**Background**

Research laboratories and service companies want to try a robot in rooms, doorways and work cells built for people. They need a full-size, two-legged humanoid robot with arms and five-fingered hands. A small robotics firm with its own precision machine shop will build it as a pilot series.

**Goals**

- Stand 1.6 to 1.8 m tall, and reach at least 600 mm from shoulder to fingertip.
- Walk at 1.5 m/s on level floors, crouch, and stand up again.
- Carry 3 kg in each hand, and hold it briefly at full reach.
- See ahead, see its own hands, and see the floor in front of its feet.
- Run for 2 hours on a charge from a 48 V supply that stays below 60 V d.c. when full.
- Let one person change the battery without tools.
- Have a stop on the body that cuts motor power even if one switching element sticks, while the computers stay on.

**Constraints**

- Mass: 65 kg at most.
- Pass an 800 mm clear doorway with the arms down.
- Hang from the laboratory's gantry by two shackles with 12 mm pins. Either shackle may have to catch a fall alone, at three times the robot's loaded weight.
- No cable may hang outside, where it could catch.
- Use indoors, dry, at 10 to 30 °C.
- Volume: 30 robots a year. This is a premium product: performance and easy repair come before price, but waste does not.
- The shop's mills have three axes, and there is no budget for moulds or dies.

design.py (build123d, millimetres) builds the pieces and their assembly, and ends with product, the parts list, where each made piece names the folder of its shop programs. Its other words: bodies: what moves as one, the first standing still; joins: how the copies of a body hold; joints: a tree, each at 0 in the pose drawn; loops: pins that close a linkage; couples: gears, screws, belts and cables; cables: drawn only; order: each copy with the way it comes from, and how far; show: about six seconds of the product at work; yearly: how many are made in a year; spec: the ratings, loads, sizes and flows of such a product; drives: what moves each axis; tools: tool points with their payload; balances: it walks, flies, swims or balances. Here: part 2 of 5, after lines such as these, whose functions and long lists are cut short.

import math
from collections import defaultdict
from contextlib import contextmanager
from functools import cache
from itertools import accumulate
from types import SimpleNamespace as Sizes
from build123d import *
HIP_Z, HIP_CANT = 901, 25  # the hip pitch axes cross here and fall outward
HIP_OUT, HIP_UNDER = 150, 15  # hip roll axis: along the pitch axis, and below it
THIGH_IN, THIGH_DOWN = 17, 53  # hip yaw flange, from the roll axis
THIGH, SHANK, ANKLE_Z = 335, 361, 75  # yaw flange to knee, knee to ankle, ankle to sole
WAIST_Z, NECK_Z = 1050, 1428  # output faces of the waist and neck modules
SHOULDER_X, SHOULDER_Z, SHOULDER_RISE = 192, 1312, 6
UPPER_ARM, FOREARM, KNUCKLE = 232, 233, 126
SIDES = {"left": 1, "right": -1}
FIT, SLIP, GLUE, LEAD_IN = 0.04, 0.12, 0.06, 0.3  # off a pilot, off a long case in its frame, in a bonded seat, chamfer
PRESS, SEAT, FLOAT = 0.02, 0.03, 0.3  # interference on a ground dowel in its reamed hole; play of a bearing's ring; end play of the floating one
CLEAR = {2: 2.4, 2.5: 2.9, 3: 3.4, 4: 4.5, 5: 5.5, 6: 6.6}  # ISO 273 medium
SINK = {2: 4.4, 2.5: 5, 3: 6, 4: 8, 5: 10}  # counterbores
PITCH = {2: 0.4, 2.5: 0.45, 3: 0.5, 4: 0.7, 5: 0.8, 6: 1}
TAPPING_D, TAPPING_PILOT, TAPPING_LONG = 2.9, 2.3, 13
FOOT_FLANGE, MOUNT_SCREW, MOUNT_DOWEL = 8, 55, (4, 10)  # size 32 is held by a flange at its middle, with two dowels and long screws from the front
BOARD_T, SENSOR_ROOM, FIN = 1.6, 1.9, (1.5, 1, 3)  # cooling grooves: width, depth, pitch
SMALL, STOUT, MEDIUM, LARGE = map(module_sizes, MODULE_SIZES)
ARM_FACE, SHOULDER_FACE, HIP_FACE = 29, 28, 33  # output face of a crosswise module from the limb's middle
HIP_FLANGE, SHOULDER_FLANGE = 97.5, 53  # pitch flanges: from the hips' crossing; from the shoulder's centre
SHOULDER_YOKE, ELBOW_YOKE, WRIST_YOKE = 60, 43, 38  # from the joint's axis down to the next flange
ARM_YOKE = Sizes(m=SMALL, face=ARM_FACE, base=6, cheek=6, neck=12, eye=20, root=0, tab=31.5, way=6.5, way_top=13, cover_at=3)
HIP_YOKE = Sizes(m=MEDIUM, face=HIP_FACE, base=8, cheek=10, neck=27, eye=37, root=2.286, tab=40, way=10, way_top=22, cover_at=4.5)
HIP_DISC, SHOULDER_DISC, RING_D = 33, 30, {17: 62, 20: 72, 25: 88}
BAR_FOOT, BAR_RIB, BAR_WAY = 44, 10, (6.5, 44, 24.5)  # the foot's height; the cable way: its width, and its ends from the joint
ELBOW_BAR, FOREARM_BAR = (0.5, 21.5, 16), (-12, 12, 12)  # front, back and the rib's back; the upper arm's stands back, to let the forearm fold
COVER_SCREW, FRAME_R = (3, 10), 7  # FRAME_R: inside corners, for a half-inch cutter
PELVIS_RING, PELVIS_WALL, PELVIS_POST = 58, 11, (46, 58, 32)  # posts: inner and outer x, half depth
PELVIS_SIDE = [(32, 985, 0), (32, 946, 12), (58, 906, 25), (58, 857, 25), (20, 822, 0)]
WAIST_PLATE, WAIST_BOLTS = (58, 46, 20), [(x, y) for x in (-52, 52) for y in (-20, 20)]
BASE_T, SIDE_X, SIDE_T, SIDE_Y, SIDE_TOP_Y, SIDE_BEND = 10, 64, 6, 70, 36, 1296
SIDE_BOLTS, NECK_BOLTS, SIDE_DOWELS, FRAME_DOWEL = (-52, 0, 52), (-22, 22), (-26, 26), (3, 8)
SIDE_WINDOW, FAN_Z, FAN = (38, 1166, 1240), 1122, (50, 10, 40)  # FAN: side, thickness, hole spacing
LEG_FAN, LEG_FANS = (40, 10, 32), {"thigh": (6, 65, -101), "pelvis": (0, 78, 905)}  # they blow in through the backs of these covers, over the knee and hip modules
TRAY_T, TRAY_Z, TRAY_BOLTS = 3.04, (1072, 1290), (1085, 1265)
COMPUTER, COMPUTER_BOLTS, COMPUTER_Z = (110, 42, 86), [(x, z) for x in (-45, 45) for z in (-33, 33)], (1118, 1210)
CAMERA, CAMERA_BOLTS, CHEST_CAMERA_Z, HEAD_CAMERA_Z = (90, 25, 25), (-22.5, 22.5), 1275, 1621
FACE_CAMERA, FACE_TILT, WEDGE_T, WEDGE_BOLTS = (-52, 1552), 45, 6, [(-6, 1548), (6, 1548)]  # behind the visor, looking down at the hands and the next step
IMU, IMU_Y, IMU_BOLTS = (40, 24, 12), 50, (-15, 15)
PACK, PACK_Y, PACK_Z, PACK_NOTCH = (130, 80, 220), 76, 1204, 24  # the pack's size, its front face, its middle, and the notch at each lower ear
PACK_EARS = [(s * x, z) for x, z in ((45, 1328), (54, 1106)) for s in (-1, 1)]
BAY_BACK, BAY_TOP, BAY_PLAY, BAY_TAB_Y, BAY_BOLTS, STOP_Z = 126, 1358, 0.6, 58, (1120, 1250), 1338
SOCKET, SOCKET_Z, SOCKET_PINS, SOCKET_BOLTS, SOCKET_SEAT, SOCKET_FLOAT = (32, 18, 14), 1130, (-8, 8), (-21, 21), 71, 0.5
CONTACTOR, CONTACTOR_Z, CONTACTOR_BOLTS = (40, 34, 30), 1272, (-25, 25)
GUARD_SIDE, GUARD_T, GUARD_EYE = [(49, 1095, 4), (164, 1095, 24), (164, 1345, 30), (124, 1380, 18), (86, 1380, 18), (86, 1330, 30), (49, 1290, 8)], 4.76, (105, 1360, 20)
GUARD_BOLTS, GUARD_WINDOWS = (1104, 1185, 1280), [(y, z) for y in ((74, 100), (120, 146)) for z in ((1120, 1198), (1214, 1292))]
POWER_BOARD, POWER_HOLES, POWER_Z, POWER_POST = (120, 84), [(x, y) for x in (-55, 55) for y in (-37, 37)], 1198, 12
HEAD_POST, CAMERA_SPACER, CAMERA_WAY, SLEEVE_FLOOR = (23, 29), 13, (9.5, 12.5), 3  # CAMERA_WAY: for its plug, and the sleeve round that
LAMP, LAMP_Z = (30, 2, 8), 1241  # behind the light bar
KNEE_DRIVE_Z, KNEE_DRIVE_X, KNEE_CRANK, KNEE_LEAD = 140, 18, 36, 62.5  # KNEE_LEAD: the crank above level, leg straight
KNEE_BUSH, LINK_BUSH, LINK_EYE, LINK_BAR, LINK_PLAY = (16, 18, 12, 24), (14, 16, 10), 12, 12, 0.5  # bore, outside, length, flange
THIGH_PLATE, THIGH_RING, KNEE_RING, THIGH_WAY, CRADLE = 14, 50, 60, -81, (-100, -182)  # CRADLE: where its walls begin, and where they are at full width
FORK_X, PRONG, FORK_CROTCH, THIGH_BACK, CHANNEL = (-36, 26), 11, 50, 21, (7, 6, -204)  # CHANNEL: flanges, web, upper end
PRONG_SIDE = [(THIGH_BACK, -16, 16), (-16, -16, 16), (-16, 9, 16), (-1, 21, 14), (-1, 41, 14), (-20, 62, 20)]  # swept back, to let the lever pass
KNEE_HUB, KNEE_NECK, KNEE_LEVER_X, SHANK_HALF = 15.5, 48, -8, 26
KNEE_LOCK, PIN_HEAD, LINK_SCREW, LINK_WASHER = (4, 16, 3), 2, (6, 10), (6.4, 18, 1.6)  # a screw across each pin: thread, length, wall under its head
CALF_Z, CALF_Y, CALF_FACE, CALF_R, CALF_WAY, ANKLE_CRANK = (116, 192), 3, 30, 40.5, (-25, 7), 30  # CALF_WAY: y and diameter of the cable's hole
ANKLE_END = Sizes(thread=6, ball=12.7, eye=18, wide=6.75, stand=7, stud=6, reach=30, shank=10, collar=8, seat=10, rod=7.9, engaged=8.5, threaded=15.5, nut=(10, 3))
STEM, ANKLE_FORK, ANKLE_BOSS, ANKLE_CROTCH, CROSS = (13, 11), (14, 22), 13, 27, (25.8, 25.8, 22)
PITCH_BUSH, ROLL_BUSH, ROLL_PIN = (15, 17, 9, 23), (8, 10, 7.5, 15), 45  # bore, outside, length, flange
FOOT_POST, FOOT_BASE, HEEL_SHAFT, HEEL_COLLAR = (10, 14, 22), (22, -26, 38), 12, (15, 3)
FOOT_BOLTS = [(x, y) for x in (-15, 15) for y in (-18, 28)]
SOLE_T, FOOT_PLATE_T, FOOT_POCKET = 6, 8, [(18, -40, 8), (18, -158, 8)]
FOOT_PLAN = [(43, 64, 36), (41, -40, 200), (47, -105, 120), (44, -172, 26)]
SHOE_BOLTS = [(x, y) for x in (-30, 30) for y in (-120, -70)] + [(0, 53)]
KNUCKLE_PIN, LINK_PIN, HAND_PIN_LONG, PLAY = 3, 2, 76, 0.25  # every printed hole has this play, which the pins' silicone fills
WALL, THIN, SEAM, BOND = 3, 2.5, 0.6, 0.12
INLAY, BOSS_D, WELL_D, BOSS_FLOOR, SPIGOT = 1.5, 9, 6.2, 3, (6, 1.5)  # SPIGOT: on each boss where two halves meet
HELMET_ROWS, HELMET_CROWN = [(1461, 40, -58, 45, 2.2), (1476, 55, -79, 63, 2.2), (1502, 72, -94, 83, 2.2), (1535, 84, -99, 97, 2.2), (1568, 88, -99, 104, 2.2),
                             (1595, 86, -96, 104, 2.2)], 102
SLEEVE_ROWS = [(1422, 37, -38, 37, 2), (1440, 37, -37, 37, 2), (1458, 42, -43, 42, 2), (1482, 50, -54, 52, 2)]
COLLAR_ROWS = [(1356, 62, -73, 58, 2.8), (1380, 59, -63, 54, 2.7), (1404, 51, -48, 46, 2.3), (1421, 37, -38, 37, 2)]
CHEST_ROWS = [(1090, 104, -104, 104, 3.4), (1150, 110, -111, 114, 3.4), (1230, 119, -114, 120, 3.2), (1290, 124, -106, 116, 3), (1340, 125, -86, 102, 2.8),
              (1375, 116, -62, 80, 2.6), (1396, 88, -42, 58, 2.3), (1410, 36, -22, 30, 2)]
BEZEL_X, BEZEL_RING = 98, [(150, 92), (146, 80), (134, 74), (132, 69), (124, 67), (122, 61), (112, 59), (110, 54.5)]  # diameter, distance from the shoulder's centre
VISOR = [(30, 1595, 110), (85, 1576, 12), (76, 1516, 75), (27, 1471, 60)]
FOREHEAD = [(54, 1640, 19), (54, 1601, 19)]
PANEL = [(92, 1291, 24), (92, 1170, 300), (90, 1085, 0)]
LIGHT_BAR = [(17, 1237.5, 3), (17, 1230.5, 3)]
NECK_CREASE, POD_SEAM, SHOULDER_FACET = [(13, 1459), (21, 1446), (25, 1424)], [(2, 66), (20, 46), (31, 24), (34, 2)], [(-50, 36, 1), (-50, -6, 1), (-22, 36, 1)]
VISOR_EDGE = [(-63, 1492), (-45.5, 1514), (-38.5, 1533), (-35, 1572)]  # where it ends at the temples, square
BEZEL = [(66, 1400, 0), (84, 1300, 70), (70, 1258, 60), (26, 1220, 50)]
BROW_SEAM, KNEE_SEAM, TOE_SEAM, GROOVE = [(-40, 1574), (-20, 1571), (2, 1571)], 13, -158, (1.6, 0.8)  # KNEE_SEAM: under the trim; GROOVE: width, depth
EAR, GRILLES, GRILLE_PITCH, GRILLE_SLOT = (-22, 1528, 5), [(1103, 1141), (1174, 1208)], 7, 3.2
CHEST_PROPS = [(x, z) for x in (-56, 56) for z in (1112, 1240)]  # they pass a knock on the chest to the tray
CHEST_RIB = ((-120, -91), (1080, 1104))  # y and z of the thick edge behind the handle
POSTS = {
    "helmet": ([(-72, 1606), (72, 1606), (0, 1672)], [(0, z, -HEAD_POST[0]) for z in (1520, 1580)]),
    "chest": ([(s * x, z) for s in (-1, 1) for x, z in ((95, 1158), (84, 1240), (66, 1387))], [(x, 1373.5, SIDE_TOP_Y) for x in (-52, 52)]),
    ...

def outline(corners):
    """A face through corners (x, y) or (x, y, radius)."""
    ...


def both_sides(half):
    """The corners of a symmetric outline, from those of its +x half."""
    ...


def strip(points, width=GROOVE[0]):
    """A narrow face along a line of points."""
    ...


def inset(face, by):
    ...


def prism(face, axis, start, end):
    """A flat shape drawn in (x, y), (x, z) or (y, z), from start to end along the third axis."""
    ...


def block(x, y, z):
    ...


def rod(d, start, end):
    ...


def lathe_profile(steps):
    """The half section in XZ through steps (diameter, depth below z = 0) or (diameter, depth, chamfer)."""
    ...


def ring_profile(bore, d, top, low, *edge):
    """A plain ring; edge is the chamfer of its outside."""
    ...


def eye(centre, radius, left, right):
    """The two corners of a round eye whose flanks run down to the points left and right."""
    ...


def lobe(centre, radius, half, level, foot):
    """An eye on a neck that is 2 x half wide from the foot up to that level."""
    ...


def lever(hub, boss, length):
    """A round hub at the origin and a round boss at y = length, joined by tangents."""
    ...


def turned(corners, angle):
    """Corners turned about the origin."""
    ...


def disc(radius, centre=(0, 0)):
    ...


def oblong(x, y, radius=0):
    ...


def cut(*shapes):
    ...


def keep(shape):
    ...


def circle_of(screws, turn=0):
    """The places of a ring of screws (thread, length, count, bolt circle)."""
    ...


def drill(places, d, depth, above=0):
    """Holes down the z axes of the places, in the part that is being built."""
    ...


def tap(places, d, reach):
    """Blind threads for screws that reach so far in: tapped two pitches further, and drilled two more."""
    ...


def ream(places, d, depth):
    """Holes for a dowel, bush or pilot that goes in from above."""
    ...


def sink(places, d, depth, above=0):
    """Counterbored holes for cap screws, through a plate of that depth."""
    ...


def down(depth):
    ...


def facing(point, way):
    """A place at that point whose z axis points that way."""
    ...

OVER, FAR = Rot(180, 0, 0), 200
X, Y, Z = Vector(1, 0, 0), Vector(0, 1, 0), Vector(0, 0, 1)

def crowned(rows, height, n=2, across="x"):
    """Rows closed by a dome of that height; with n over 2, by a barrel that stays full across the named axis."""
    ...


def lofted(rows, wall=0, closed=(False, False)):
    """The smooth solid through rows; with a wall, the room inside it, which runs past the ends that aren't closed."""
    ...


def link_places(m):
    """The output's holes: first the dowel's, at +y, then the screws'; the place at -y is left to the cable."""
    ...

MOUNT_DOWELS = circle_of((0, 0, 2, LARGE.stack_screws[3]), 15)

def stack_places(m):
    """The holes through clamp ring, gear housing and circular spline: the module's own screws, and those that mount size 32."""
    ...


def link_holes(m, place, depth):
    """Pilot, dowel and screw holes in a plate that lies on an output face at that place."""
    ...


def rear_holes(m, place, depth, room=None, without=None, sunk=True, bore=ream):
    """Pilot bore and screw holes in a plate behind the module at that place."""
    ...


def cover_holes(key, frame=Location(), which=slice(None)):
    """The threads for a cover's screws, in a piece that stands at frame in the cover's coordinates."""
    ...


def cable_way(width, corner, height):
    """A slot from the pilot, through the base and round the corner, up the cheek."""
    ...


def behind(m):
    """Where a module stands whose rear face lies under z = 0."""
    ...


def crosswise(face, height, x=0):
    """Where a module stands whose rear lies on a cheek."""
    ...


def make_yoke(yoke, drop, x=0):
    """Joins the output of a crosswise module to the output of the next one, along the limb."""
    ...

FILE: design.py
def make_hip_yoke(side):
    return make_yoke(HIP_YOKE, THIGH_DOWN, side * THIGH_IN)


def bracket(outer, radius, inner, face, height, x, way, way_top, bore=ream):
    """Joins a pitch module's output to the rear of the roll module."""
    t, seat = outer.plate_t, face - inner.rear
    corner, foot = seat - inner.plate_t, [(-radius, outer.plate_t), (radius, outer.plate_t)]
    add(prism(outline([(-radius, corner), (radius, corner), (radius, radius, radius), (-radius, radius, radius)]), "z", 0, t))
    add(prism(outline([*foot, *eye((x, height), RING_D[inner.size] / 2, *foot)]), "y", corner, seat))
    link_holes(outer, Location(), t)
    rear_holes(inner, crosswise(face, height, x), inner.plate_t, bore=bore)
    cable_way(way, corner, (t, way_top, inner.plate_t))


def outward(side):
    """Turns an angle piece so that its z points outward and its cheek lies behind."""
    return Rot(0, side * 90, 0) * Rot(0, 0, 180)


def make_hip_bracket(side):
    with BuildPart() as piece:
        bracket(LARGE, HIP_DISC, MEDIUM, HIP_FACE, HIP_OUT - HIP_FLANGE, -side * HIP_UNDER, HIP_YOKE.way, LARGE.plate_t + 4.5, drill)  # no chamfer mill reaches this bore
        at = Rot(0, side * HIP_CANT, 0) * Pos(side * (HIP_FLANGE - HIP_OUT), 0, HIP_UNDER) * outward(side)
        drill([at.inverse() * facing((side * x, y, z), Y) for x, z, y in POSTS["pod"][1]], COVER_SCREW[0], MEDIUM.plate_t)
    return piece.part


def make_shoulder_bracket():
    with BuildPart() as piece:
        bracket(MEDIUM, SHOULDER_DISC, STOUT, SHOULDER_FACE, SHOULDER_FLANGE, 0, ARM_YOKE.way, SHOULDER_FLANGE - STOUT.rim_d / 2 - 2.5)
        by_cheek = [Pos(0, 0, MEDIUM.plate_t) * p for p in link_places(MEDIUM) if p.position.Y < -1]
        drill(by_cheek, SINK[4] + 1, MEDIUM.plate_t - MEDIUM.link_floor)  # only a thicker counterbore reaches down past the cheek
        tap([facing((s * z, -y, SHOULDER_FLANGE + x), -Y) for x, z, y in POSTS["shoulder"][1] for s in SIDES.values()], COVER_SCREW[0], COVER_SCREW[1] - BOSS_FLOOR)
    return piece.part


def bar_place(m, drop):
    """Where an arm's frame stands under a module whose output is so far below the joint above."""
    return down(drop + m.rear) * Rot(0, 0, 90) * OVER


def on_bar(m):
    """Where that module stands on the frame: turned so that no screw falls on the bar."""
    return behind(m) * Rot(0, 0, 90 * (m is STOUT))


def arm_frame(m, length, drop, bar, key):
    """Joins the rear of a lengthwise module to the rear of the crosswise one."""
    radius, height, seat = RING_D[17] / 2, length - drop - m.rear, ARM_FACE - SMALL.rear
    corner, middle, (wide, start, end) = seat - SMALL.plate_t, (bar[0] + bar[2]) / 2, BAR_WAY
    left, right = (bar[0], height - 44, FRAME_R), (bar[1], height - 44, FRAME_R)
    rim, foot = RING_D[m.size], math.sqrt(RING_D[m.size] ** 2 / 4 - seat ** 2) + 0.2
    add(prism(outline([(-foot, 0), (foot, 0), (foot, m.plate_t + 2), (bar[1], 38, 12), right, *eye((0, height), radius, left, right), left,
                       (bar[0], 38, 12), (-foot, m.plate_t + 2)]), "y", corner, seat))
    cut(Rot(0, 0, 90) * Solid.revolve(lathe_profile([(rim, 1), (2 * FAR, 1), (2 * FAR, -BAR_FOOT), (rim, -BAR_FOOT)]), 360, Axis.Z))  # the foot stays inside the cover
    add(prism(disc(rim / 2), "z", 0, m.plate_t))
    add(block((bar[0], bar[2]), (seat, seat + BAR_RIB), (m.plate_t + 18, height - radius - 1)))
    rear_holes(m, on_bar(m), m.plate_t, m.plate_t + 8, sunk=False)
    rear_holes(SMALL, crosswise(ARM_FACE, height), SMALL.plate_t)
    cut(prism(oblong((middle - wide / 2, middle + wide / 2), (height - start, height - end + 6), wide / 2), "y", corner, seat + BAR_RIB))
    cover_holes(key, bar_place(m, drop))


SLEEVE_SCREW = facing((0, RING_D[17] / 2 + 1.5, -ELBOW_YOKE - SMALL.rear - SMALL.plate_t / 2), Y)


def make_upper_arm_frame():
    with BuildPart() as piece:
        arm_frame(STOUT, UPPER_ARM, SHOULDER_YOKE, ELBOW_BAR, "upper arm")
    return piece.part


def make_forearm_frame():
    with BuildPart() as piece:
        arm_frame(SMALL, FOREARM, ELBOW_YOKE, FOREARM_BAR, "cuff")
        drill([bar_place(SMALL, ELBOW_YOKE).inverse() * SLEEVE_SCREW], COVER_SCREW[0], 10)
    return piece.part


def hip_axis(side):
    """The hip pitch axis as x, from the hips' crossing."""
    return Pos(0, 0, HIP_Z) * Rot(0, side * HIP_CANT, 0)


def hip_module(side):
    return hip_axis(side) * Pos(side * HIP_FLANGE, 0) * outward(side)


def on_hip_axis(along, above):
    point = (hip_axis(1) * Pos(along, 0, above)).position
    return point.X, point.Z


MOUNT_FACE = LARGE.gear_low + FOOT_FLANGE
WAIST_PLATE_Z = WAIST_Z - MEDIUM.rear - MEDIUM.plate_t
NECK_PLATE_Z = NECK_Z - SMALL.rear - SMALL.plate_t
WAIST_PINS = [Pos(x, 0, WAIST_PLATE_Z) for x, _ in WAIST_BOLTS[::2]]


def mount_holes(place, depth, pinned):
    """The bore and the dowels' holes for a size 32 module at that place."""
    ream([place * down(MOUNT_FACE)], LARGE.case_d, depth)
    ream([place * down(MOUNT_FACE) * p for p in MOUNT_DOWELS], MOUNT_DOWEL[0] + PRESS, pinned)


def make_pelvis_bracket():
    """A vee whose two flanks take the hip pitch modules, with two posts for the waist plate."""
    seat, (inner, outer, _) = HIP_FLANGE - MOUNT_FACE, PELVIS_POST
    shoulder = on_hip_axis(seat, PELVIS_RING)
    half = [(*on_hip_axis(seat - PELVIS_WALL, -50), FRAME_R), (inner, on_hip_axis(seat - PELVIS_WALL, 30.5)[1], FRAME_R), (inner, WAIST_PLATE_Z), (outer, WAIST_PLATE_Z),
            (outer, shoulder[1] + 12, FRAME_R), shoulder, on_hip_axis(seat, -PELVIS_RING)]
    with BuildPart() as piece:
        add(prism(outline(both_sides(half)), "y", -FAR, FAR))
        keep(prism(outline(both_sides(PELVIS_SIDE)), "x", -FAR, FAR))
        for side in SIDES.values():
            mount_holes(hip_module(side), LARGE.rear - MOUNT_FACE + 1, MOUNT_DOWEL[1] / 2 + 1)
            tap([hip_module(side) * down(MOUNT_FACE) * p for p in stack_places(LARGE)[1]], LARGE.stack_screws[0], PELVIS_WALL - 1)
        tap([Pos(x, y, WAIST_PLATE_Z) for x, y in WAIST_BOLTS], 5, 16 - MEDIUM.plate_t)
        drill(WAIST_PINS, FRAME_DOWEL[0] - PRESS, FRAME_DOWEL[1] / 2 + 1)
        cover_holes("pelvis")
    return piece.part


def make_waist_plate():
    half, deep, radius = WAIST_PLATE
    with BuildPart() as piece:
        add(prism(oblong((-half, half), (-deep, deep), radius), "z", WAIST_PLATE_Z, WAIST_PLATE_Z + MEDIUM.plate_t))
        rear_holes(MEDIUM, Pos(0, 0, WAIST_Z), MEDIUM.plate_t)
        drill([Pos(x, y, WAIST_PLATE_Z) for x, y in WAIST_BOLTS], CLEAR[5], 0, MEDIUM.plate_t)
        ream([p * OVER for p in WAIST_PINS], FRAME_DOWEL[0] + PRESS, MEDIUM.plate_t)
    return piece.part


SIDE_MIDDLE, SIDE_OUT = SIDE_X + SIDE_T / 2, SIDE_X + SIDE_T
BASE_BOLTS = [Pos(s * SIDE_MIDDLE, y, WAIST_Z) * OVER for s in (1, -1) for y in SIDE_BOLTS]
TOP_BOLTS = [Pos(s * SIDE_MIDDLE, y, NECK_PLATE_Z + SMALL.plate_t) for s in (1, -1) for y in NECK_BOLTS]
BASE_PINS = [Pos(s * SIDE_MIDDLE, y, WAIST_Z + BASE_T) for s in (1, -1) for y in SIDE_DOWELS]
TOP_PINS = [Pos(s * SIDE_MIDDLE, 0, NECK_PLATE_Z) for s in (1, -1)]
FAN_BOLTS = [facing((SIDE_OUT, y * FAN[2] / 2, FAN_Z + z * FAN[2] / 2), X) for y in (-1, 1) for z in (-1, 1)]


def make_torso_base():
    with BuildPart() as piece:
        add(prism(oblong((-SIDE_OUT - 1, SIDE_OUT + 1), (-SIDE_Y, SIDE_Y), 3), "z", WAIST_Z, WAIST_Z + BASE_T))
        link_holes(MEDIUM, Pos(0, 0, WAIST_Z), BASE_T)
        sink(BASE_BOLTS, 3, BASE_T)
        ream(BASE_PINS, FRAME_DOWEL[0] + PRESS, BASE_T)
        cut(*(prism(oblong((s * 47 - 9, s * 47 + 9), (-52, 52), 8), "z", WAIST_Z, WAIST_Z + BASE_T) for s in (-1, 1)))  # air and lightness
        drill([Pos(x, IMU_Y, WAIST_Z + BASE_T) for x in IMU_BOLTS], 3, BASE_T)
        cover_holes("belly")
    return piece.part


def shoulder_axis(side):
    """The shoulder pitch axis as x, from the shoulder's centre."""
    return Pos(side * SHOULDER_X, 0, SHOULDER_Z) * Rot(0, -side * SHOULDER_RISE, 0)


def shoulder_module(side):
    return shoulder_axis(side) * Pos(-side * SHOULDER_FLANGE, 0) * outward(side)


def make_torso_side():
    """The left one; turned round, it is the right one. Its slanted pad takes the shoulder pitch module."""
    seat = shoulder_module(1) * down(MEDIUM.rear)
    with BuildPart() as piece:
        add(prism(disc(RING_D[25] / 2 + 1, (0, seat.position.Z)), "x", SIDE_X, SIDE_X + 25))
        cut(seat * block((-FAR, FAR), (-FAR, FAR), (0, FAR)))
        add(prism(outline(both_sides([(SIDE_TOP_Y, NECK_PLATE_Z), (SIDE_Y, SIDE_BEND, 40), (SIDE_Y, WAIST_Z + BASE_T)])), "x", SIDE_X, SIDE_OUT))
        rear_holes(MEDIUM, shoulder_module(1), 20)
        drill([seat * p for p in circle_of(MEDIUM.rear_screws)], CLEAR[4], 20)
        cut(prism(oblong((-SIDE_WINDOW[0], SIDE_WINDOW[0]), SIDE_WINDOW[1:], 10), "x", SIDE_X, SIDE_OUT))
        drill([facing((SIDE_OUT, 0, FAN_Z), X)], FAN[0] - 4, SIDE_T)
        drill(FAN_BOLTS, 3, SIDE_T)
        drill([facing((SIDE_OUT, s * BAY_TAB_Y, z), X) for s in (-1, 1) for z in BAY_BOLTS], CLEAR[3], SIDE_T)
        drill([facing((SIDE_OUT, s * BAY_TAB_Y, z), X) for s in (-1, 1) for z in GUARD_BOLTS], 5, SIDE_T)
        drill([*(p * OVER for p in BASE_PINS[:2]), TOP_PINS[0]], FRAME_DOWEL[0] - PRESS, FRAME_DOWEL[1] / 2 + 1)
        tap([p * down(BASE_T) for p in BASE_BOLTS[:3]], 3, 16 - BASE_T + 3.2)
        tap([p * down(SMALL.plate_t) for p in TOP_BOLTS[:2]], 3, 16 - SMALL.plate_t)
        tap([facing((SIDE_MIDDLE, s * SIDE_Y, z), s * Y) for s in (-1, 1) for z in TRAY_BOLTS], 3, 10 - TRAY_T)
    return piece.part


def make_neck_plate():
    with BuildPart() as piece:
        add(prism(oblong((-SIDE_OUT - 1, SIDE_OUT + 1), (-SIDE_TOP_Y, SIDE_TOP_Y), 4), "z", NECK_PLATE_Z, NECK_PLATE_Z + SMALL.plate_t))
        rear_holes(SMALL, Pos(0, 0, NECK_Z), SMALL.plate_t)
        drill(TOP_BOLTS, CLEAR[3], SMALL.plate_t)
        ream([p * OVER for p in TOP_PINS], FRAME_DOWEL[0] + PRESS, SMALL.plate_t)
        cover_holes("chest")
    return piece.part


TRAY_HOLES = ([(s * SIDE_MIDDLE, z) for s in (-1, 1) for z in TRAY_BOLTS], [(x, middle + z) for middle in COMPUTER_Z for x, z in COMPUTER_BOLTS],
              [(x, CHEST_CAMERA_Z) for x in CAMERA_BOLTS])


def make_computer_tray():
    """Flat, as cut; it braces the side plates' front edges."""
    with BuildPart() as piece:
        add(prism(oblong((-SIDE_OUT - 2, SIDE_OUT + 2), TRAY_Z, 5), "z", 0, TRAY_T))
        drill([Pos(*p) for p in sum(TRAY_HOLES, [])], CLEAR[3], 0, TRAY_T)
        cut(*(prism(oblong((-32, 32), (z - 26, z + 26), 8), "z", 0, TRAY_T) for z in COMPUTER_Z))  # air for the computers
        drill([Pos(0, CHEST_CAMERA_Z)], 12, 0, TRAY_T)  # the camera's plug
    return piece.part


def make_pack_guard():
    """Flat, as cut: its x is the robot's y, and its y the height."""
    with BuildPart() as piece:
        add(prism(outline(GUARD_SIDE), "z", 0, GUARD_T))
        cut(*(prism(oblong(y, z, 10), "z", 0, GUARD_T) for y, z in GUARD_WINDOWS))
        drill([Pos(*GUARD_EYE[:2])], GUARD_EYE[2], 0, GUARD_T)
        drill([Pos(BAY_TAB_Y, z) for z in GUARD_BOLTS], CLEAR[5], 0, GUARD_T)
        drill([Pos(BAY_TAB_Y, z) for z in BAY_BOLTS], 7, 0, GUARD_T)  # over the heads of the bay's screws
    return piece.part


def make_head_bracket():
    m, (near, far), top = SMALL, HEAD_POST, HEAD_CAMERA_Z - NECK_Z
    with BuildPart() as piece:
        add(prism(lobe((0, 0), m.head_d / 2 + 0.5, ARM_YOKE.neck, 2 - near, -far), "z", 0, m.plate_t))
        add(prism(outline(both_sides([(30, top + 9, 6), (30, top - 9, 6), (ARM_YOKE.neck, top - 24, FRAME_R), (ARM_YOKE.neck, 0)])), "y", -far, -near))
        link_holes(m, Location(), m.plate_t)
        drill([facing((x, -near, top), Y) for x in CAMERA_BOLTS], CLEAR[3], far - near)
        drill([facing((x, -near, z - NECK_Z), Y) for x, z in WEDGE_BOLTS], CLEAR[3], far - near)
        drill([facing((0, -near, top), Y)], CAMERA_WAY[1] + 0.5, far - near)
        drill([facing((x, y, z - NECK_Z), Y) for x, z, y in POSTS["helmet"][1]], COVER_SCREW[0], far - near)
    return piece.part


def make_camera_spacer():
    """Brings the head's camera up to its window, so that the window's edge stays out of its view; its sleeve guards the cable."""
    bore, sleeve, long = *CAMERA_WAY, HEAD_POST[1] - HEAD_POST[0] + 1
    with BuildPart() as piece:
        add(prism(oblong((-30, 30), (-9, 9), 6), "y", -CAMERA_SPACER, 0))
        drill([facing((x, 0, 0), Y) for x in CAMERA_BOLTS], CLEAR[3], CAMERA_SPACER)
        add(rod(sleeve, (0, 0, 0), (0, long, 0)))
        drill([facing((0, 0, 0), Y)], bore, CAMERA_SPACER, long)
    return piece.part


FACE_PLACE = Pos(0, *FACE_CAMERA) * Rot(FACE_TILT, 0, 0)


def make_camera_wedge():
    """Tilts the face camera down."""
    thick, post, top = WEDGE_T, -HEAD_POST[1], WEDGE_BOLTS[0][1] + 5
    low, high, over = (tuple((FACE_PLACE * Pos(0, y, z * CAMERA[2] / 2)).position)[1:] for y, z in ((0, -1), (0, 1), (thick, 1)))
    with BuildPart() as piece:
        add(prism(outline([(post, low[1]), low, high, over, (over[0] + (over[1] - top) * math.tan(math.radians(FACE_TILT)), top), (post, top)]), "x", -30, 30))
        drill([FACE_PLACE * facing((x, thick, 0), Y) for x in CAMERA_BOLTS], CLEAR[3], thick)
        drill([FACE_PLACE * facing((0, thick, 0), Y)], CAMERA_WAY[0], thick, thick)
        drill([facing((x, post, z), Y) for x, z in WEDGE_BOLTS], TAPPING_PILOT, 9)
    return piece.part


KNEE_MODULE = Pos(KNEE_DRIVE_X, 0, -KNEE_DRIVE_Z) * Rot(0, 90, 0) * Rot(0, 0, 180)  # its y points forward
THIGH_SEAT = KNEE_DRIVE_X - MOUNT_FACE
OVER_PLATE = 3  # the hip yaw module's rear screw at -x, which the plate leaves no room for


def make_thigh_frame():
    """A ring behind the hip yaw module, a plate and a cradle for the knee module, and a deep channel that ends in the knee's fork."""
    top, under, plate, low = -MEDIUM.rear, -MEDIUM.rear - MEDIUM.plate_t, THIGH_SEAT - THIGH_PLATE, -THIGH - 20
    (left, right), (flange, web, start), crotch, r = FORK_X, CHANNEL, FORK_CROTCH - THIGH, FRAME_R + 1
    neck = math.sqrt(THIGH_RING ** 2 - THIGH_SEAT ** 2) + 0.5
    ring = [(neck, top), (neck, under - 6, r), (KNEE_RING, 24 - KNEE_DRIVE_Z, KNEE_RING), (KNEE_RING, -34 - KNEE_DRIVE_Z, 50)]
    side = [*ring, (THIGH_BACK, -76 - KNEE_DRIVE_Z, 20), *((y, z - THIGH, radius) for y, z, radius in PRONG_SIDE), (-30, -68 - KNEE_DRIVE_Z, 20), *((-y, *rest) for y, *rest in reversed(ring))]
    front = [(plate, top), (THIGH_SEAT, top), (THIGH_SEAT, CRADLE[0], 20), (right, CRADLE[1], 12), (right, low), (right - PRONG, low), (right - PRONG, crotch, r), (left + PRONG, crotch, r),
             (left + PRONG, low), (left, low), (left, start - 36, 20), (plate, start + 4, 20)]
    with BuildPart() as piece:
        add(prism(outline(side), "x", -FAR, FAR))
        keep(prism(outline(front), "y", -FAR, FAR))
        cut(prism(oblong((left + flange, right - flange), (crotch - 6, start), r + 1), "y", -FAR, THIGH_BACK - web))
        drill([KNEE_MODULE], LARGE.od + 1, MOUNT_FACE, FAR)
        add(prism(disc(THIGH_RING), "z", under, top))
        rear_holes(MEDIUM, Location(), MEDIUM.plate_t, MEDIUM.plate_t + 2, OVER_PLATE, sunk=False)
        cut(prism(oblong((-9, 9), (THIGH_WAY - 4, THIGH_WAY + 4), 4), "x", plate, THIGH_SEAT))
        mount_holes(KNEE_MODULE, THIGH_PLATE, THIGH_PLATE)
        drill([KNEE_MODULE * down(MOUNT_FACE) * p for p in stack_places(LARGE)[1]], LARGE.stack_screws[0], THIGH_PLATE)
        drill([facing((right, 0, -THIGH), X)], KNEE_BUSH[1], right - left)
        cover_holes("thigh")
    return piece.part


LINK_X, LINK_SPAN = KNEE_DRIVE_X + LARGE.plate_t + LINK_PLAY, THIGH - KNEE_DRIVE_Z  # the link's inner face, and its length
HUB_X = (FORK_X[0] + PRONG + 1.1, FORK_X[1] - PRONG - 1.1)  # between the bushes' flanges
KNEE_STUD = (-KNEE_CRANK * math.cos(math.radians(KNEE_LEAD)), KNEE_CRANK * math.sin(math.radians(KNEE_LEAD)))
# The shank's two pins: diameter, y and z; then the x of the head, of the far end and of the screw across it
KNEE_PINS = {"Knee pin": (KNEE_BUSH[0], (0, 0), FORK_X[0] - LINK_PLAY, FORK_X[1], sum(HUB_X) / 2),
             "Lever pin": (LINK_BUSH[0], KNEE_STUD, LINK_X + LINK_BUSH[2] + LINK_PLAY, KNEE_LEVER_X, (KNEE_LEVER_X + HUB_X[1]) / 2)}


def lock_place(d, at, head, end, lock):
    return facing((lock, at[0] - d / 2 - KNEE_LOCK[2], at[1]), -Y)


def make_knee_pin(d, at, head, end, lock):
    """Passes right through, and a screw across it locks it in the shank; the hole in its head shows where that thread lies."""
    long = abs(end - head)
    with BuildPart() as piece:
        revolve(lathe_profile([(0, -PIN_HEAD), (d + 4, -PIN_HEAD, 0.5), (d + 4, 0), (d - SEAT, 0), (d - SEAT, long, 0.8), (0, long)]), Axis.Z)
        drill([facing((0, 0, -abs(lock - head)), Y)], KNEE_LOCK[0], FAR, FAR)
        drill([Pos(0, d / 4, PIN_HEAD)], 3, PIN_HEAD)
    return piece.part


def make_knee_link():
    """Flat, from its eye on the crank along y."""
    bore, thick = LINK_BUSH[1:]
    flare = [(LINK_BAR / 2, 2.5 * LINK_EYE, 30), *reversed(turned(eye((0, 0), LINK_EYE, (-LINK_BAR / 2, -2.5 * LINK_EYE), (LINK_BAR / 2, -2.5 * LINK_EYE))[1:], 180))]
    with BuildPart() as piece:
        add(prism(outline(both_sides([*reversed(flare), *((x, LINK_SPAN - y, radius) for x, y, radius in flare)])), "z", 0, thick))
        ream([Pos(0, y, thick) for y in (0, LINK_SPAN)], bore, thick)
    return piece.part


def make_sleeve(bore, d, length):
    """A plain bush or a washer, standing on z = 0."""
    with BuildPart() as piece:
        revolve(ring_profile(bore, d, -length, 0, 0.3), Axis.Z)
    return piece.part


def make_knee_crank():
    """Its pin is milled from the solid; a washer on its end keeps the link on."""
    (d, shoulder, long), face = LINK_BUSH, LARGE.plate_t + LINK_PLAY
    end = face + long + LINK_PLAY
    with BuildPart() as piece:
        add(prism(lever(LARGE.link_screws[3] / 2 + 6, LINK_EYE, KNEE_CRANK), "z", 0, LARGE.plate_t))
        add(Pos(0, KNEE_CRANK) * Solid.revolve(lathe_profile([(0, -end), (d - SEAT, -end, LEAD_IN), (d - SEAT, -face), (shoulder, -face), (shoulder, 0), (0, 0)]), 360, Axis.Z))
        link_holes(LARGE, Location(), LARGE.plate_t)
        tap([Pos(0, KNEE_CRANK, end)], LINK_SCREW[0], LINK_SCREW[1] - LINK_WASHER[2])
    return piece.part


def make_ankle_crank():
    with BuildPart() as piece:
        add(prism(lever(STOUT.head_d / 2 + 1.5, ANKLE_END.thread + 2, ANKLE_CRANK), "z", 0, STOUT.plate_t))
        link_holes(STOUT, Location(), STOUT.plate_t)
        drill([Pos(0, ANKLE_CRANK, STOUT.plate_t)], ANKLE_END.thread, STOUT.plate_t)
    return piece.part


CALF_MODULES = [Pos(s * CALF_FACE, CALF_Y, -z) * Rot(0, s * 90, 0) for s, z in zip((1, -1), CALF_Z)]  # their y points back
HEEL_X, ANKLE_BALL = CALF_FACE + STOUT.plate_t + ANKLE_END.stand, Pos(0, ANKLE_CRANK, STOUT.plate_t + ANKLE_END.stand)

def make_shank_frame():
    """Knee hub and lever, a pocket from each side for the ankle modules, and the ankle fork."""
    (left, right), (wide, deep), (upper, lower), low, lean = HUB_X, STEM, CALF_Z, -SHANK - ANKLE_BOSS, 90 - KNEE_LEAD
    ankle = [(ANKLE_BOSS, low, ANKLE_BOSS), (ANKLE_BOSS, 12 - SHANK, 20), (deep, 30 - SHANK, 20), (deep, -lower - 76, 30)]
    rear, fore = ([(CALF_R + s * CALF_Y, -lower - 23, CALF_R), (CALF_R + s * CALF_Y, 11 - upper, CALF_R), (18, -56, 30)] for s in (1, -1))
    hub = [(-KNEE_HUB, -2, 20), (KNEE_HUB, 3, KNEE_HUB)]
    knee = [hub[1], *turned(eye((0, KNEE_CRANK), LINK_EYE, *turned(hub, -lean)), lean), hub[0]]
    front = [(SHANK_HALF, -lower - CALF_R - 10, 15), (wide, -lower - 76, 15), (wide, ANKLE_CROTCH + 22 - SHANK, 10), (ANKLE_FORK[1], ANKLE_CROTCH + 6 - SHANK, 10), (ANKLE_FORK[1], low - 1),
             (ANKLE_FORK[0], low - 1), (ANKLE_FORK[0], ANKLE_CROTCH - SHANK, FRAME_R)]
    top = [(-SHANK_HALF, -KNEE_NECK - 20, 20), (left, -KNEE_NECK, 20), (left, KNEE_HUB, 4), (KNEE_LEVER_X, KNEE_HUB + 6, 10), (KNEE_LEVER_X, 60), (right, 60), (right, -KNEE_NECK, 12),
           (SHANK_HALF, -KNEE_NECK - 20, 12)]
    with BuildPart() as piece:
        add(prism(outline([*ankle, *rear, *knee, *((-y, *rest) for y, *rest in reversed(ankle + fore))]), "x", -FAR, FAR))
        keep(prism(outline([*top, *both_sides(front)]), "y", -FAR, FAR))
        add(rod(2 * LINK_EYE - 0.5, (right, *KNEE_STUD), (LINK_X - LINK_PLAY, *KNEE_STUD)))
        for place in CALF_MODULES:
            add(place * rod(STOUT.od + 4, (0, 0, -STOUT.rear), (0, 0, -STOUT.rear - STOUT.plate_t)))
        for place in CALF_MODULES:
            drill([place], STOUT.od + 1, STOUT.rear)
            rear_holes(STOUT, place, STOUT.plate_t)
        drill([facing((SHANK_HALF, CALF_WAY[0], -sum(CALF_Z) / 2), X)], CALF_WAY[1], 2 * SHANK_HALF)
        ream([facing((left, 0, 0), -X)], KNEE_BUSH[0], right - left)
        ream([facing((LINK_X - LINK_PLAY, *KNEE_STUD), X)], LINK_BUSH[0], LINK_X - KNEE_LEVER_X)
        for pin in KNEE_PINS.values():
            drill([lock_place(*pin)], CLEAR[KNEE_LOCK[0]], KNEE_LOCK[2] + 2)
            drill([lock_place(*pin)], SINK[KNEE_LOCK[0]], 0, 20)
        drill([facing((ANKLE_FORK[1], 0, -SHANK), X)], PITCH_BUSH[1], 2 * ANKLE_FORK[1])
        cover_holes("shank")
    return piece.part


def make_ankle_cross():
    with BuildPart() as piece:
        add(prism(oblong((-CROSS[1] / 2, CROSS[1] / 2), (-CROSS[2] / 2, CROSS[2] / 2), 3), "x", -CROSS[0] / 2, CROSS[0] / 2))
        ream([facing((CROSS[0] / 2, 0, 0), X)], PITCH_BUSH[0], CROSS[0])
        ream([facing((0, -CROSS[1] / 2, 0), -Y)], ROLL_BUSH[0] - PRESS, CROSS[1])
    return piece.part


def make_ankle_pin():
    """The pitch pin; the roll pin passes through it and locks it in the cross. A peg in the hole in its end lines it up."""
    d, half = PITCH_BUSH[0] - FIT, ANKLE_FORK[1]
    with BuildPart() as piece:
        revolve(lathe_profile([(0, -half), (d, -half, 0.8), (d, half, 0.8), (0, half)]), Axis.Z)
        drill([facing((0, 0, 0), Y)], ROLL_BUSH[0] + 0.1, FAR, FAR)
        drill([Pos(0, d / 4, half)], 3, 3)
    return piece.part


def make_roll_pin():
    """ISO 8735: it is drawn out by the thread in its head, which lies at z = 0."""
    d = ROLL_BUSH[0]
    with BuildPart() as pin:
        revolve(lathe_profile([(0, 0), (d, 0, 0.5), (d, ROLL_PIN, 1), (0, ROLL_PIN)]), Axis.Z)
        drill([Location()], 5, 8)
    return pin.part


def make_flanged_bush(size):
    """ISO 3547-3, lined with PTFE, as pressed into its H7 bore; the flange lies above z = 0."""
    bore, d, length, flange = size
    with BuildPart() as bush:
        revolve(lathe_profile([(bore, -1), (flange, -1), (flange, 0), (d, 0), (d, length - 1, 0.3), (bore, length - 1)]), Axis.Z)
    return bush.part


PLATE_LOW = SOLE_T - ANKLE_Z
PLATE_TOP = PLATE_LOW + FOOT_PLATE_T


def make_foot_base():
    """Two posts for the roll pin; the rear one carries the heel shaft."""
    (half, inner, outer), (wide, front, back) = FOOT_POST, FOOT_BASE
    heel = ANKLE_CRANK + half
    with BuildPart() as piece:
        add(prism(outline([(front, PLATE_TOP), (back, PLATE_TOP), (back, PLATE_TOP + 16, 4), (ANKLE_CRANK, -24, 10), (heel, -8, 8), (heel, half, half), (inner, half), (inner, -26, FRAME_R),
                           (-inner, -26, FRAME_R), (-inner, half), (-outer, half), (-outer, -30, 20), (front, PLATE_TOP + 16)]), "x", -FAR, FAR))
        keep(prism(outline(both_sides([(half, half, 4), (half, -30, 12), (wide, PLATE_TOP + 15, 4), (wide, PLATE_TOP)])), "y", -FAR, FAR))
        drill([facing((0, -outer, 0), -Y)], ROLL_BUSH[1], 2 * outer + 1)
        ream([facing((half, ANKLE_CRANK, 0), X)], HEEL_SHAFT, 2 * half)
        tap([Pos(x, y, PLATE_TOP) * OVER for x, y in FOOT_BOLTS], 4, 12 - FOOT_PLATE_T + 4.2)
    return piece.part


def make_heel_shaft():
    """Bonded in the foot base, up to its collar."""
    half, d, (collar, wide), stop = HEEL_X - ANKLE_END.stand, HEEL_SHAFT - FIT, HEEL_COLLAR, FOOT_POST[0]
    with BuildPart() as piece:
        revolve(lathe_profile([(0, -half), (d, -half, 0.6), (d, -stop - wide), (collar, -stop - wide, LEAD_IN), (collar, -stop, LEAD_IN), (d, -stop), (d, half, 0.6), (0, half)]), Axis.Z)
        tap([Pos(0, 0, half), down(half) * OVER], ANKLE_END.thread, ANKLE_END.stud)
    return piece.part


def foot_plan(by=0):
    plan = outline(both_sides(FOOT_PLAN))
    return inset(plan, by) if by else plan


def make_foot_plate():
    with BuildPart() as piece:
        add(prism(foot_plan(THIN + 0.3), "z", PLATE_LOW, PLATE_TOP))
        cut(prism(outline(both_sides(FOOT_POCKET)), "z", PLATE_LOW + 3, PLATE_TOP))
        sink([Pos(x, y, PLATE_LOW) * OVER for x, y in FOOT_BOLTS], 4, FOOT_PLATE_T)
        sink([Pos(x, y, PLATE_LOW) * OVER for x, y in SHOE_BOLTS], 3, FOOT_PLATE_T)
    return piece.part


def make_sole():
    with BuildPart() as piece:
        add(prism(foot_plan(), "z", 0, SOLE_T))
        for d, bolts in ((4, FOOT_BOLTS), (3, SHOE_BOLTS)):
            drill([Pos(x, y, SOLE_T) for x, y in bolts], SINK[d], SOLE_T)  # the screws come out through the sole
    return piece.part


def make_rod_end_eye(end):
    """The ball's axis is x; the tapped shank points down."""
    with BuildPart() as body:
        add([rod(end.eye, (-end.wide / 2, 0, 0), (end.wide / 2, 0, 0)), rod(end.wide - 0.5, (0, 0, 0), (0, 0, -end.reach / 2))])
        revolve(lathe_profile([(0, end.eye / 2 + 1), (end.wide - 0.5, end.eye / 2 + 1), (end.shank, end.reach / 2 + 2), (end.shank, end.reach, 0.5), (0, end.reach)]), Axis.Z)
        Sphere(end.ball / 2 + 0.03, rotation=(0, 90, 0), mode=Mode.SUBTRACT)
        drill([down(end.reach) * OVER], end.thread, 1.8 * end.thread)
    return body.part


def make_rod_end_ball(end):
    """With its stud toward -x, and a hexagon socket to screw it in."""
    with BuildPart() as ball:
        Sphere(end.ball / 2, rotation=(0, 90, 0))
        keep(block((-FAR, end.wide / 2 + 1), (-FAR, FAR), (-FAR, FAR)))
        cut(block((-FAR, -end.stand), (-FAR, FAR), (-FAR, FAR)))
        add([rod(end.collar, (0, 0, 0), (-end.stand, 0, 0)), rod(end.seat, (1.2 - end.stand, 0, 0), (-end.stand, 0, 0)), rod(end.thread, (0, 0, 0), (-end.stand - end.stud, 0, 0))])
        with BuildSketch(Plane.YZ.offset(1)):
            RegularPolygon(end.thread / 3, 6, major_radius=False)
        extrude(amount=end.ball, mode=Mode.SUBTRACT)
    return ball.part


RODS = {name: (ANKLE_END, math.hypot(SHANK - z, CALF_Y)) for name, z in zip(("Long ankle rod", "Short ankle rod"), CALF_Z)}


def make_push_rod(end, span):
    """Hangs from the upper ball at the origin. The lower end is screwed home on its shoulder; the upper sets the length by half turns, and has a lock nut."""
    tip, low, thread, relief = end.reach - end.engaged, span - end.reach, 1.6 * end.thread, (end.thread - 1.5 * PITCH[end.thread], 2 * PITCH[end.thread])
    top = tip + end.threaded
    with BuildPart() as piece:
        revolve(lathe_profile([(0, tip), (end.thread, tip, 0.7), (end.thread, top - relief[1]), (relief[0], top - relief[1]), (relief[0], top), (end.rod, top, 0.3),
                               (end.rod, low, 0.3), (relief[0], low), (relief[0], low + relief[1]), (end.thread, low + relief[1]), (end.thread, low + thread, 0.7), (0, low + thread)]), Axis.Z)
    return piece.part


def make_lock_nut(end):
    """ISO 4035."""
    flats, high = end.nut
    with BuildPart() as nut:
        with BuildSketch():
            RegularPolygon(flats / 2, 6, major_radius=False)
            Circle(end.thread / 2, mode=Mode.SUBTRACT)
        extrude(amount=high)
    return nut.part


# ======== Battery bay and bought electrics

BAY_HALF, BAY_FRONT, BAY_LOW, PACK_TOP = PACK[0] / 2 + BAY_PLAY + WALL, PACK_Y - WALL, PACK_Z - PACK[2] / 2 - WALL, PACK_Z + PACK[2] / 2


def bay_outline(play=0, low=BAY_LOW):
    return outline(both_sides([(BAY_HALF + play, BAY_TOP + play, 22), (BAY_HALF + play, low, 6)]))


def pack_notches(play, start, end):
    """The pack's lower corners."""
    return [block((s * (PACK[0] / 2 - PACK_NOTCH + play), s * (BAY_HALF - 1)), (start, end), (BAY_LOW + 1, BAY_LOW + WALL + PACK_NOTCH - play)) for s in (-1, 1)]


def socket_outline(play=0, ears=0):
    return oblong((-SOCKET[0] / 2 - play - ears, SOCKET[0] / 2 + play + ears), (SOCKET_Z - SOCKET[2] / 2 - play, SOCKET_Z + SOCKET[2] / 2 + play))


def make_battery_bay():
    posts = [(x, POWER_Z + z) for x, z in POWER_HOLES] + [(x, CONTACTOR_Z) for x in CONTACTOR_BOLTS]
    with BuildPart() as piece:
        add(prism(bay_outline(), "y", BAY_FRONT, BAY_BACK))
        add(prism(socket_outline(3, 10), "y", BAY_FRONT - 14, BAY_FRONT))
        cut(prism(oblong((WALL - BAY_HALF, BAY_HALF - WALL), (BAY_LOW + WALL, PACK_TOP + 2 * BAY_PLAY), 4), "y", PACK_Y, BAY_BACK),
            block((-30, 30), (BAY_FRONT, BAY_BACK - WALL), (PACK_TOP + 6, BAY_TOP - 5)),  # room for the stop button
            prism(socket_outline(SOCKET_FLOAT), "y", 0, PACK_Y), prism(socket_outline(SOCKET_FLOAT, 9), "y", SOCKET_SEAT, PACK_Y))
        add([notch & prism(bay_outline(), "y", BAY_FRONT, BAY_BACK) for notch in pack_notches(BAY_PLAY, BAY_FRONT, BAY_BACK)])
        add([block((s * (SIDE_X - 10), s * SIDE_X), (BAY_TAB_Y - 6, BAY_FRONT), (z - 7, z + 7)) for s in (-1, 1) for z in BAY_BOLTS])
        add([block((s * SIDE_X, s * BAY_HALF), (SIDE_Y, BAY_FRONT), (BAY_LOW + 8, SIDE_BEND - 16)) for s in (-1, 1)])  # these rails bear on the side plates
        drill([facing((s * SIDE_X, BAY_TAB_Y, z), s * X) for s in (-1, 1) for z in BAY_BOLTS], TAPPING_PILOT, 10)
        add([rod(7, (x, BAY_FRONT, z), (x, BAY_FRONT - POWER_POST, z)) for x, z in posts])
        drill([facing((x, BAY_FRONT - POWER_POST, z), -Y) for x, z in posts], TAPPING_PILOT, POWER_POST + 1)
        drill([facing((x, SOCKET_SEAT, SOCKET_Z), Y) for x in SOCKET_BOLTS], TAPPING_PILOT, TAPPING_LONG)
        drill([facing((0, BAY_BACK, STOP_Z), Y)], 16.2, WALL)  # IEC 60947 16 mm panel hole
        drill([facing((x, BAY_BACK, z), Y) for x, z in PACK_EARS], 5, 14)  # for M4 inserts
    return piece.part


def make_battery_pack():
    wide, deep, high = PACK
    with BuildPart() as pack:
        add(prism(oblong((-wide / 2, wide / 2), (PACK_Z - high / 2, PACK_TOP), 8), "y", PACK_Y, PACK_Y + deep))
        fillet(pack.faces().sort_by(Axis.Y)[-1].edges(), 7)
        chamfer(pack.faces().sort_by(Axis.Y)[0].edges(), 2)
        add([prism(oblong((x - 9, x + 9), (PACK_TOP - 4, z + 9), 3), "y", BAY_BACK, BAY_BACK + 4) for x, z in PACK_EARS[:2]])
        cut(*pack_notches(0, PACK_Y, BAY_BACK), *pack_notches(0, BAY_BACK + 4, FAR))
        add([facing((x, PACK_Y, SOCKET_Z), Y) * Solid.revolve(lathe_profile([(0, 0), (4.4, 0), (4.4, 7, 1.2), (0, 7)]), 360, Axis.Z) for x in SOCKET_PINS])
        drill([facing((x, BAY_BACK + 4, z), Y) for x, z in PACK_EARS], CLEAR[4], 4)
        cut(prism(oblong((-45, 45), (PACK_TOP - 48, PACK_TOP - 24), 10), "y", PACK_Y + deep - 14, FAR))  # grip
        add(rod(16, (0, PACK_Y + deep, PACK_TOP - 70), (0, PACK_Y + deep + 1, PACK_TOP - 70)))  # on button
    return pack.part


def make_pack_socket():
    """Its flange lies on the pack's side of its seat; its contacts float, and the pack's tapered pins centre them."""
    with BuildPart() as socket:
        add([prism(socket_outline(), "y", PACK_Y - SOCKET[1], PACK_Y), prism(socket_outline(0, 9), "y", SOCKET_SEAT, SOCKET_SEAT + 2)])
        ream([facing((x, PACK_Y, SOCKET_Z), Y) for x in SOCKET_PINS], 4.5, 8)
        drill([facing((x, SOCKET_SEAT + 2, SOCKET_Z), Y) for x in SOCKET_BOLTS], TAPPING_D + 2 * SOCKET_FLOAT, 2)
    return socket.part


def make_contactor():
    """Its foot is y = 0, and its studs point to -y."""
    wide, deep, high = CONTACTOR
    with BuildPart() as relay:
        add([prism(oblong((-wide / 2, wide / 2), (-high / 2, high / 2), 3), "y", 6 - deep, 0), prism(oblong((-30, 30), (-5, 5), 5), "y", -2, 0)])
        add([rod(6, (x, 0, 0), (x, -deep, 0)) for x in (-10, 10)])
        drill([facing((x, 0, 0), Y) for x in CONTACTOR_BOLTS], CLEAR[3], 2)
    return relay.part


def make_insert():
    with BuildPart() as insert:
        revolve(ring_profile(4, 5, 0, 8, 0.1), Axis.Z)
    return insert.part


def make_thumb_screw():
    """DIN 653, M4 x 12."""
    with BuildPart() as screw:
        revolve(lathe_profile([(0, -3.5), (16, -3.5, 0.5), (16, 0, 0.5), (4, 0), (4, 12, 0.5), (0, 12)]), Axis.Z)
    return screw.part


def make_stop_button():
    """The panel's face is z = 0."""
    with BuildPart() as button:
        revolve(lathe_profile([(0, -20), (30, -20, 4), (30, -11), (14, -9), (14, -4), (20, -4), (20, 0), (16, 0), (16, 30), (0, 30)]), Axis.Z)
    return button.part


def make_stop_nut():
    with BuildPart() as nut:
        revolve(ring_profile(16, 21, WALL, WALL + 4), Axis.Z)
    return nut.part


def make_computer():
    """Its mounting face is y = 0, with fins on the far side."""
    wide, deep, high = COMPUTER
    with BuildPart() as box:
        add(prism(oblong((-wide / 2, wide / 2), (-high / 2, high / 2), 5), "y", 0, deep))
        cut(*(block((-FAR, FAR), (deep - 12, deep), (z - 2, z + 2)) for z in range(-35, 36, 7)))
        drill([facing((x, 0, z), -Y) for x, z in COMPUTER_BOLTS], 3, 9)
    return box.part


def make_depth_camera():
    """Its mounting face is y = 0, and it looks toward -y."""
    wide, deep, high = CAMERA
    with BuildPart() as camera:
        add(prism(oblong((-wide / 2, wide / 2), (-high / 2, high / 2), 12), "y", -deep, 0))
        drill([facing((x, -deep, 0), -Y) for x in (-32, -10, 14, 32)], 9, 1)
        drill([facing((x, 0, 0), Y) for x in CAMERA_BOLTS], 3, 8)
    return camera.part


def make_lamp_strip():
    """Its sticky back is y = 0."""
    wide, deep, high = LAMP
    with BuildPart() as strip:
        add(block((-wide / 2, wide / 2), (-0.6, 0), (-high / 2, high / 2)))
        add([block((x - 2.5, x + 2.5), (-deep, 0), (-2.5, 2.5)) for x in (-10, 0, 10)])
    return strip.part


def make_inertial_unit():
    with BuildPart() as unit:
        add(prism(oblong((-IMU[0] / 2, IMU[0] / 2), (-IMU[1] / 2, IMU[1] / 2), 3), "z", 0, 3))
        add(block((-11, 11), (-11, 11), (3, IMU[2])))
        drill([Pos(x, 0, 3) for x in IMU_BOLTS], CLEAR[3], 3)
    return unit.part


def fan_bolts(size):
    return [Pos(x * size[2] / 2, y * size[2] / 2) for x in (-1, 1) for y in (-1, 1)]


def make_fan(size, hole):
    side, thick, _ = size
    with BuildPart() as fan:
        add(prism(oblong((-side / 2, side / 2), (-side / 2, side / 2), 4), "z", 0, thick))
        drill([Location()], side - 3, 0, thick)
        add([rod(22, (0, 0, 0), (0, 0, thick - 1)), block((-side / 2, side / 2), (-1.5, 1.5), (0, 1.5)), block((-1.5, 1.5), (-side / 2, side / 2), (0, 1.5))])
        add([Rot(0, 0, k * 360 / 7) * Pos(0, 0, 5.5) * Rot(30, 0, 0) * block((9, side / 2 - 3), (-4.5, 4.5), (-0.4, 0.4)) for k in range(7)])
        drill(fan_bolts(size), hole, 0, thick)
    return fan.part


def make_power_board():
    with BuildPart() as board:
        add(prism(oblong((-POWER_BOARD[0] / 2, POWER_BOARD[0] / 2), (-POWER_BOARD[1] / 2, POWER_BOARD[1] / 2)), "z", 0, BOARD_T))
        drill([Pos(*p) for p in POWER_HOLES], 3.2, 0, BOARD_T)
    return board.part


# ======== Covers. Each pair is one hollow body, parted across y and screwed together from behind

def hollow(outer, room, key):
    """The outer body less the room, with the bosses for its screws left standing."""
    meet, hold = POSTS[key]
    with BuildPart() as space:
        add(room)
        cut(*(rod(BOSS_D, (x, -FAR, z), (x, FAR, z)) for x, z in meet), *(rod(BOSS_D, (x, y, z), (x, FAR, z)) for x, z, y in hold))
    with BuildPart() as shell:
        add(outer)
        cut(space.part)
    return shell.part


def long_bosses(key, parting, d):
    """The back's bosses that reach past the parting to the frame."""
    return [rod(d, (x, y, z), (x, parting, z)) for x, z, y in POSTS[key][1] if y < parting]


def front_half(shell, key, parting=0):
    add(shell)
    cut(block((-FAR, FAR), (parting, FAR), (-3 * FAR, 9 * FAR)), *long_bosses(key, parting, BOSS_D + 1))
    seats = [facing((x, parting, z), Y) for x, z in POSTS[key][0]]
    drill(seats, TAPPING_PILOT, TAPPING_LONG - BOSS_FLOOR + 1.5)
    drill(seats, SPIGOT[0] + PLAY, SPIGOT[1] + PLAY)


def back_half(shell, key, parting=0):
    meet, hold = POSTS[key]
    seats = [facing((x, y + BOSS_FLOOR, z), Y) for x, z, y in [*((x, z, parting) for x, z in meet), *hold]]
    add(shell)
    cut(block((-FAR, FAR), (-FAR, parting), (-3 * FAR, 9 * FAR)))
    for boss in long_bosses(key, parting, BOSS_D) + [rod(SPIGOT[0], (x, parting - SPIGOT[1], z), (x, parting, z)) for x, z in meet]:
        add(boss)
    drill(seats, WELL_D, 0, FAR)
    drill(seats, CLEAR[3], BOSS_FLOOR + SPIGOT[1])


def fan_place(key):
    return Pos(LEG_FANS[key]) * Rot(90, 0, 0)


def fan_seat(key, outer):
    """Slots in a cover's back, with a duct and four bosses for the fan behind them."""
    (side, _, _), place = LEG_FAN, fan_place(key)
    add(place * prism(oblong((-side / 2, side / 2), (-side / 2, side / 2), 4), "z", -20, 0) & outer)
    drill([place], side - 3, BOSS_FLOOR)
    for y in ((k - 2.5) * 5.5 for k in range(6)):
        half = math.sqrt((side / 2 - 2) ** 2 - (abs(y) + GRILLE_SLOT / 2) ** 2)
        cut(place * block((-half, half), (y - GRILLE_SLOT / 2, y + GRILLE_SLOT / 2), (-20, 0)))
    seats = [place * p * down(BOSS_FLOOR) * OVER for p in fan_bolts(LEG_FAN)]
    drill(seats, WELL_D, 0, 20)
    drill(seats, CLEAR[3], BOSS_FLOOR)


def window(half, by=0, start=-FAR, end=-20):
    """A symmetric outline as seen from the front, drawn through the front wall."""
    face = outline(both_sides(half))
    return prism(inset(face, by) if by else face, "y", start, end)


def layer(region, top, floor):
    """What lies in the region, inside the top body and outside the floor body."""
    with BuildPart() as piece:
        add(region)
        if top:
            keep(top)
        cut(floor)
    return piece.part


def recess(region, floor):
    cut(layer(region, None, floor))


def back(solid, by):
    return Pos(0, by, 0) * solid


def handed(piece, side):
    return piece if side > 0 else mirror(piece, Plane.YZ)


# ---- Head and neck

@cache
def helmet(wall=0):
    return lofted(crowned(HELMET_ROWS, HELMET_CROWN), wall, (True, True))


@cache
def helmet_shell():
    with BuildPart() as shell:
        add(hollow(helmet(), helmet(WALL + 0.4), "helmet"))
        cut(lofted(SLEEVE_ROWS, -SEAM))
    return shell.part


def visor_region(by=0):
    with BuildPart() as region:
        add(window(VISOR, by))
        cut(prism(outline([*((y - by, z) for y, z in VISOR_EDGE), (0, VISOR_EDGE[-1][1]), (0, VISOR_EDGE[0][1])]), "x", -FAR, FAR))
    return region.part


def make_helmet_front():
    with BuildPart() as piece:
        front_half(helmet_shell(), "helmet")
        for region, opening in ((visor_region(), window(VISOR, 4, end=-60)), (window(FOREHEAD), window(FOREHEAD, 4, end=-40))):
            recess(region, helmet(2))
            cut(opening)
        drill([facing((s * 100, *EAR[:2]), s * X) for s in (-1, 1)], EAR[2], 32)  # ear vents
        for s in (-1, 1):
            recess(prism(strip(BROW_SEAM), "x", s * 60, s * FAR), Pos(-s * GROOVE[1], 0) * helmet())
    return piece.part


def make_helmet_back():
    with BuildPart() as piece:
        back_half(helmet_shell(), "helmet")
    return piece.part


def make_visor():
    return layer(visor_region(0.3), helmet(), helmet(2 - BOND))


def make_forehead_window():
    return layer(window(FOREHEAD, 0.3), helmet(), helmet(2 - BOND))


def make_neck_sleeve():
    """Turns with the head; its floor is bonded to the head bracket."""
    floor = NECK_Z + SMALL.plate_t
    with BuildPart() as room:
        add(lofted(SLEEVE_ROWS, THIN))
        cut(block((-FAR, FAR), (-FAR, FAR), (floor, floor + SLEEVE_FLOOR)))
    with BuildPart() as piece:
        add(lofted(SLEEVE_ROWS))
        cut(room.part, prism(oblong((-ARM_YOKE.neck - 0.5, ARM_YOKE.neck + 0.5), (-HEAD_POST[1] - 0.5, 10), 1), "z", floor - 1, floor + 5))
        cut(prism(oblong((-31, 31), (-4, 4), 1), "z", floor - 1, floor + 5))  # lets the camera's bar through
        cut(prism(oblong((-17.5, 17.5), (-11.5, 11.5), 3), "z", floor - 1, floor + 5))  # and a key reach the bracket's screws
        for s in (-1, 1):
            recess(prism(strip([(s * x, z) for x, z in NECK_CREASE]), "y", -FAR, -10), back(lofted(SLEEVE_ROWS), GROOVE[1]))
    return piece.part


def make_collar():
    """Its hub is bonded on the neck module."""
    with BuildPart() as room:
        add(lofted(COLLAR_ROWS, THIN))
        cut(block((-FAR, FAR), (-FAR, FAR), (NECK_Z - 20, NECK_Z - 14)))
    with BuildPart() as piece:
        add(lofted(COLLAR_ROWS))
        cut(room.part, rod(SMALL.od + 2 * BOND, (0, 0, NECK_Z - 22), (0, 0, NECK_Z)), block((-FAR, FAR), (-SIDE_TOP_Y - 1, FAR), (1300, NECK_PLATE_Z + 8.5)))
    return piece.part


# ---- Torso

@cache
def chest(wall=0):
    return lofted(CHEST_ROWS, wall, (False, True))


def armhole(side, by=0):
    face = outline(both_sides(BEZEL))
    return prism(inset(face, by) if by else face, "x", side * (BEZEL_X + by), side * FAR)


@cache
def chest_shell():
    with BuildPart() as room:
        add(chest(WALL + 0.5))
        recess(window(PANEL, -4, end=-40), back(chest(WALL + 0.5), INLAY + 0.5))  # the wall keeps its thickness behind the panel
        cut(*(rod(BOSS_D, (x, -FAR, z), (x, -SIDE_Y - TRAY_T - 0.5, z)) for x, z in CHEST_PROPS), block((-FAR, FAR), *CHEST_RIB))
    with BuildPart() as shell:
        add(hollow(chest(), room.part, "chest"))
        cut(lofted(COLLAR_ROWS, -SEAM))
        cut(armhole(1), armhole(-1))
        slots = [(k + 0.5) * GRILLE_PITCH for k in range(-5, 6)]
        cut(*(block((s * 100.5, s * FAR), (y - GRILLE_SLOT / 2, y + GRILLE_SLOT / 2), z) for s in (-1, 1) for y in slots for z in GRILLES[1:]),
            *(block((s * 90, s * FAR), (y - GRILLE_SLOT / 2, y + GRILLE_SLOT / 2), z) for s in (-1, 1) for y in slots for z in GRILLES[:1]))
    return shell.part


def make_chest_shell():
    with BuildPart() as piece:
        front_half(chest_shell(), "chest")
        recess(window(PANEL, end=-40), back(chest(), INLAY + 0.5))
        cut(prism(oblong((-42, 42), (CHEST_CAMERA_Z - 8, CHEST_CAMERA_Z + 8), 7), "y", -FAR, -80), prism(oblong((-46, 46), (1126, 1140), 5), "y", -FAR, -80))
        cut(window(LIGHT_BAR, 1.5, end=-80))
    return piece.part
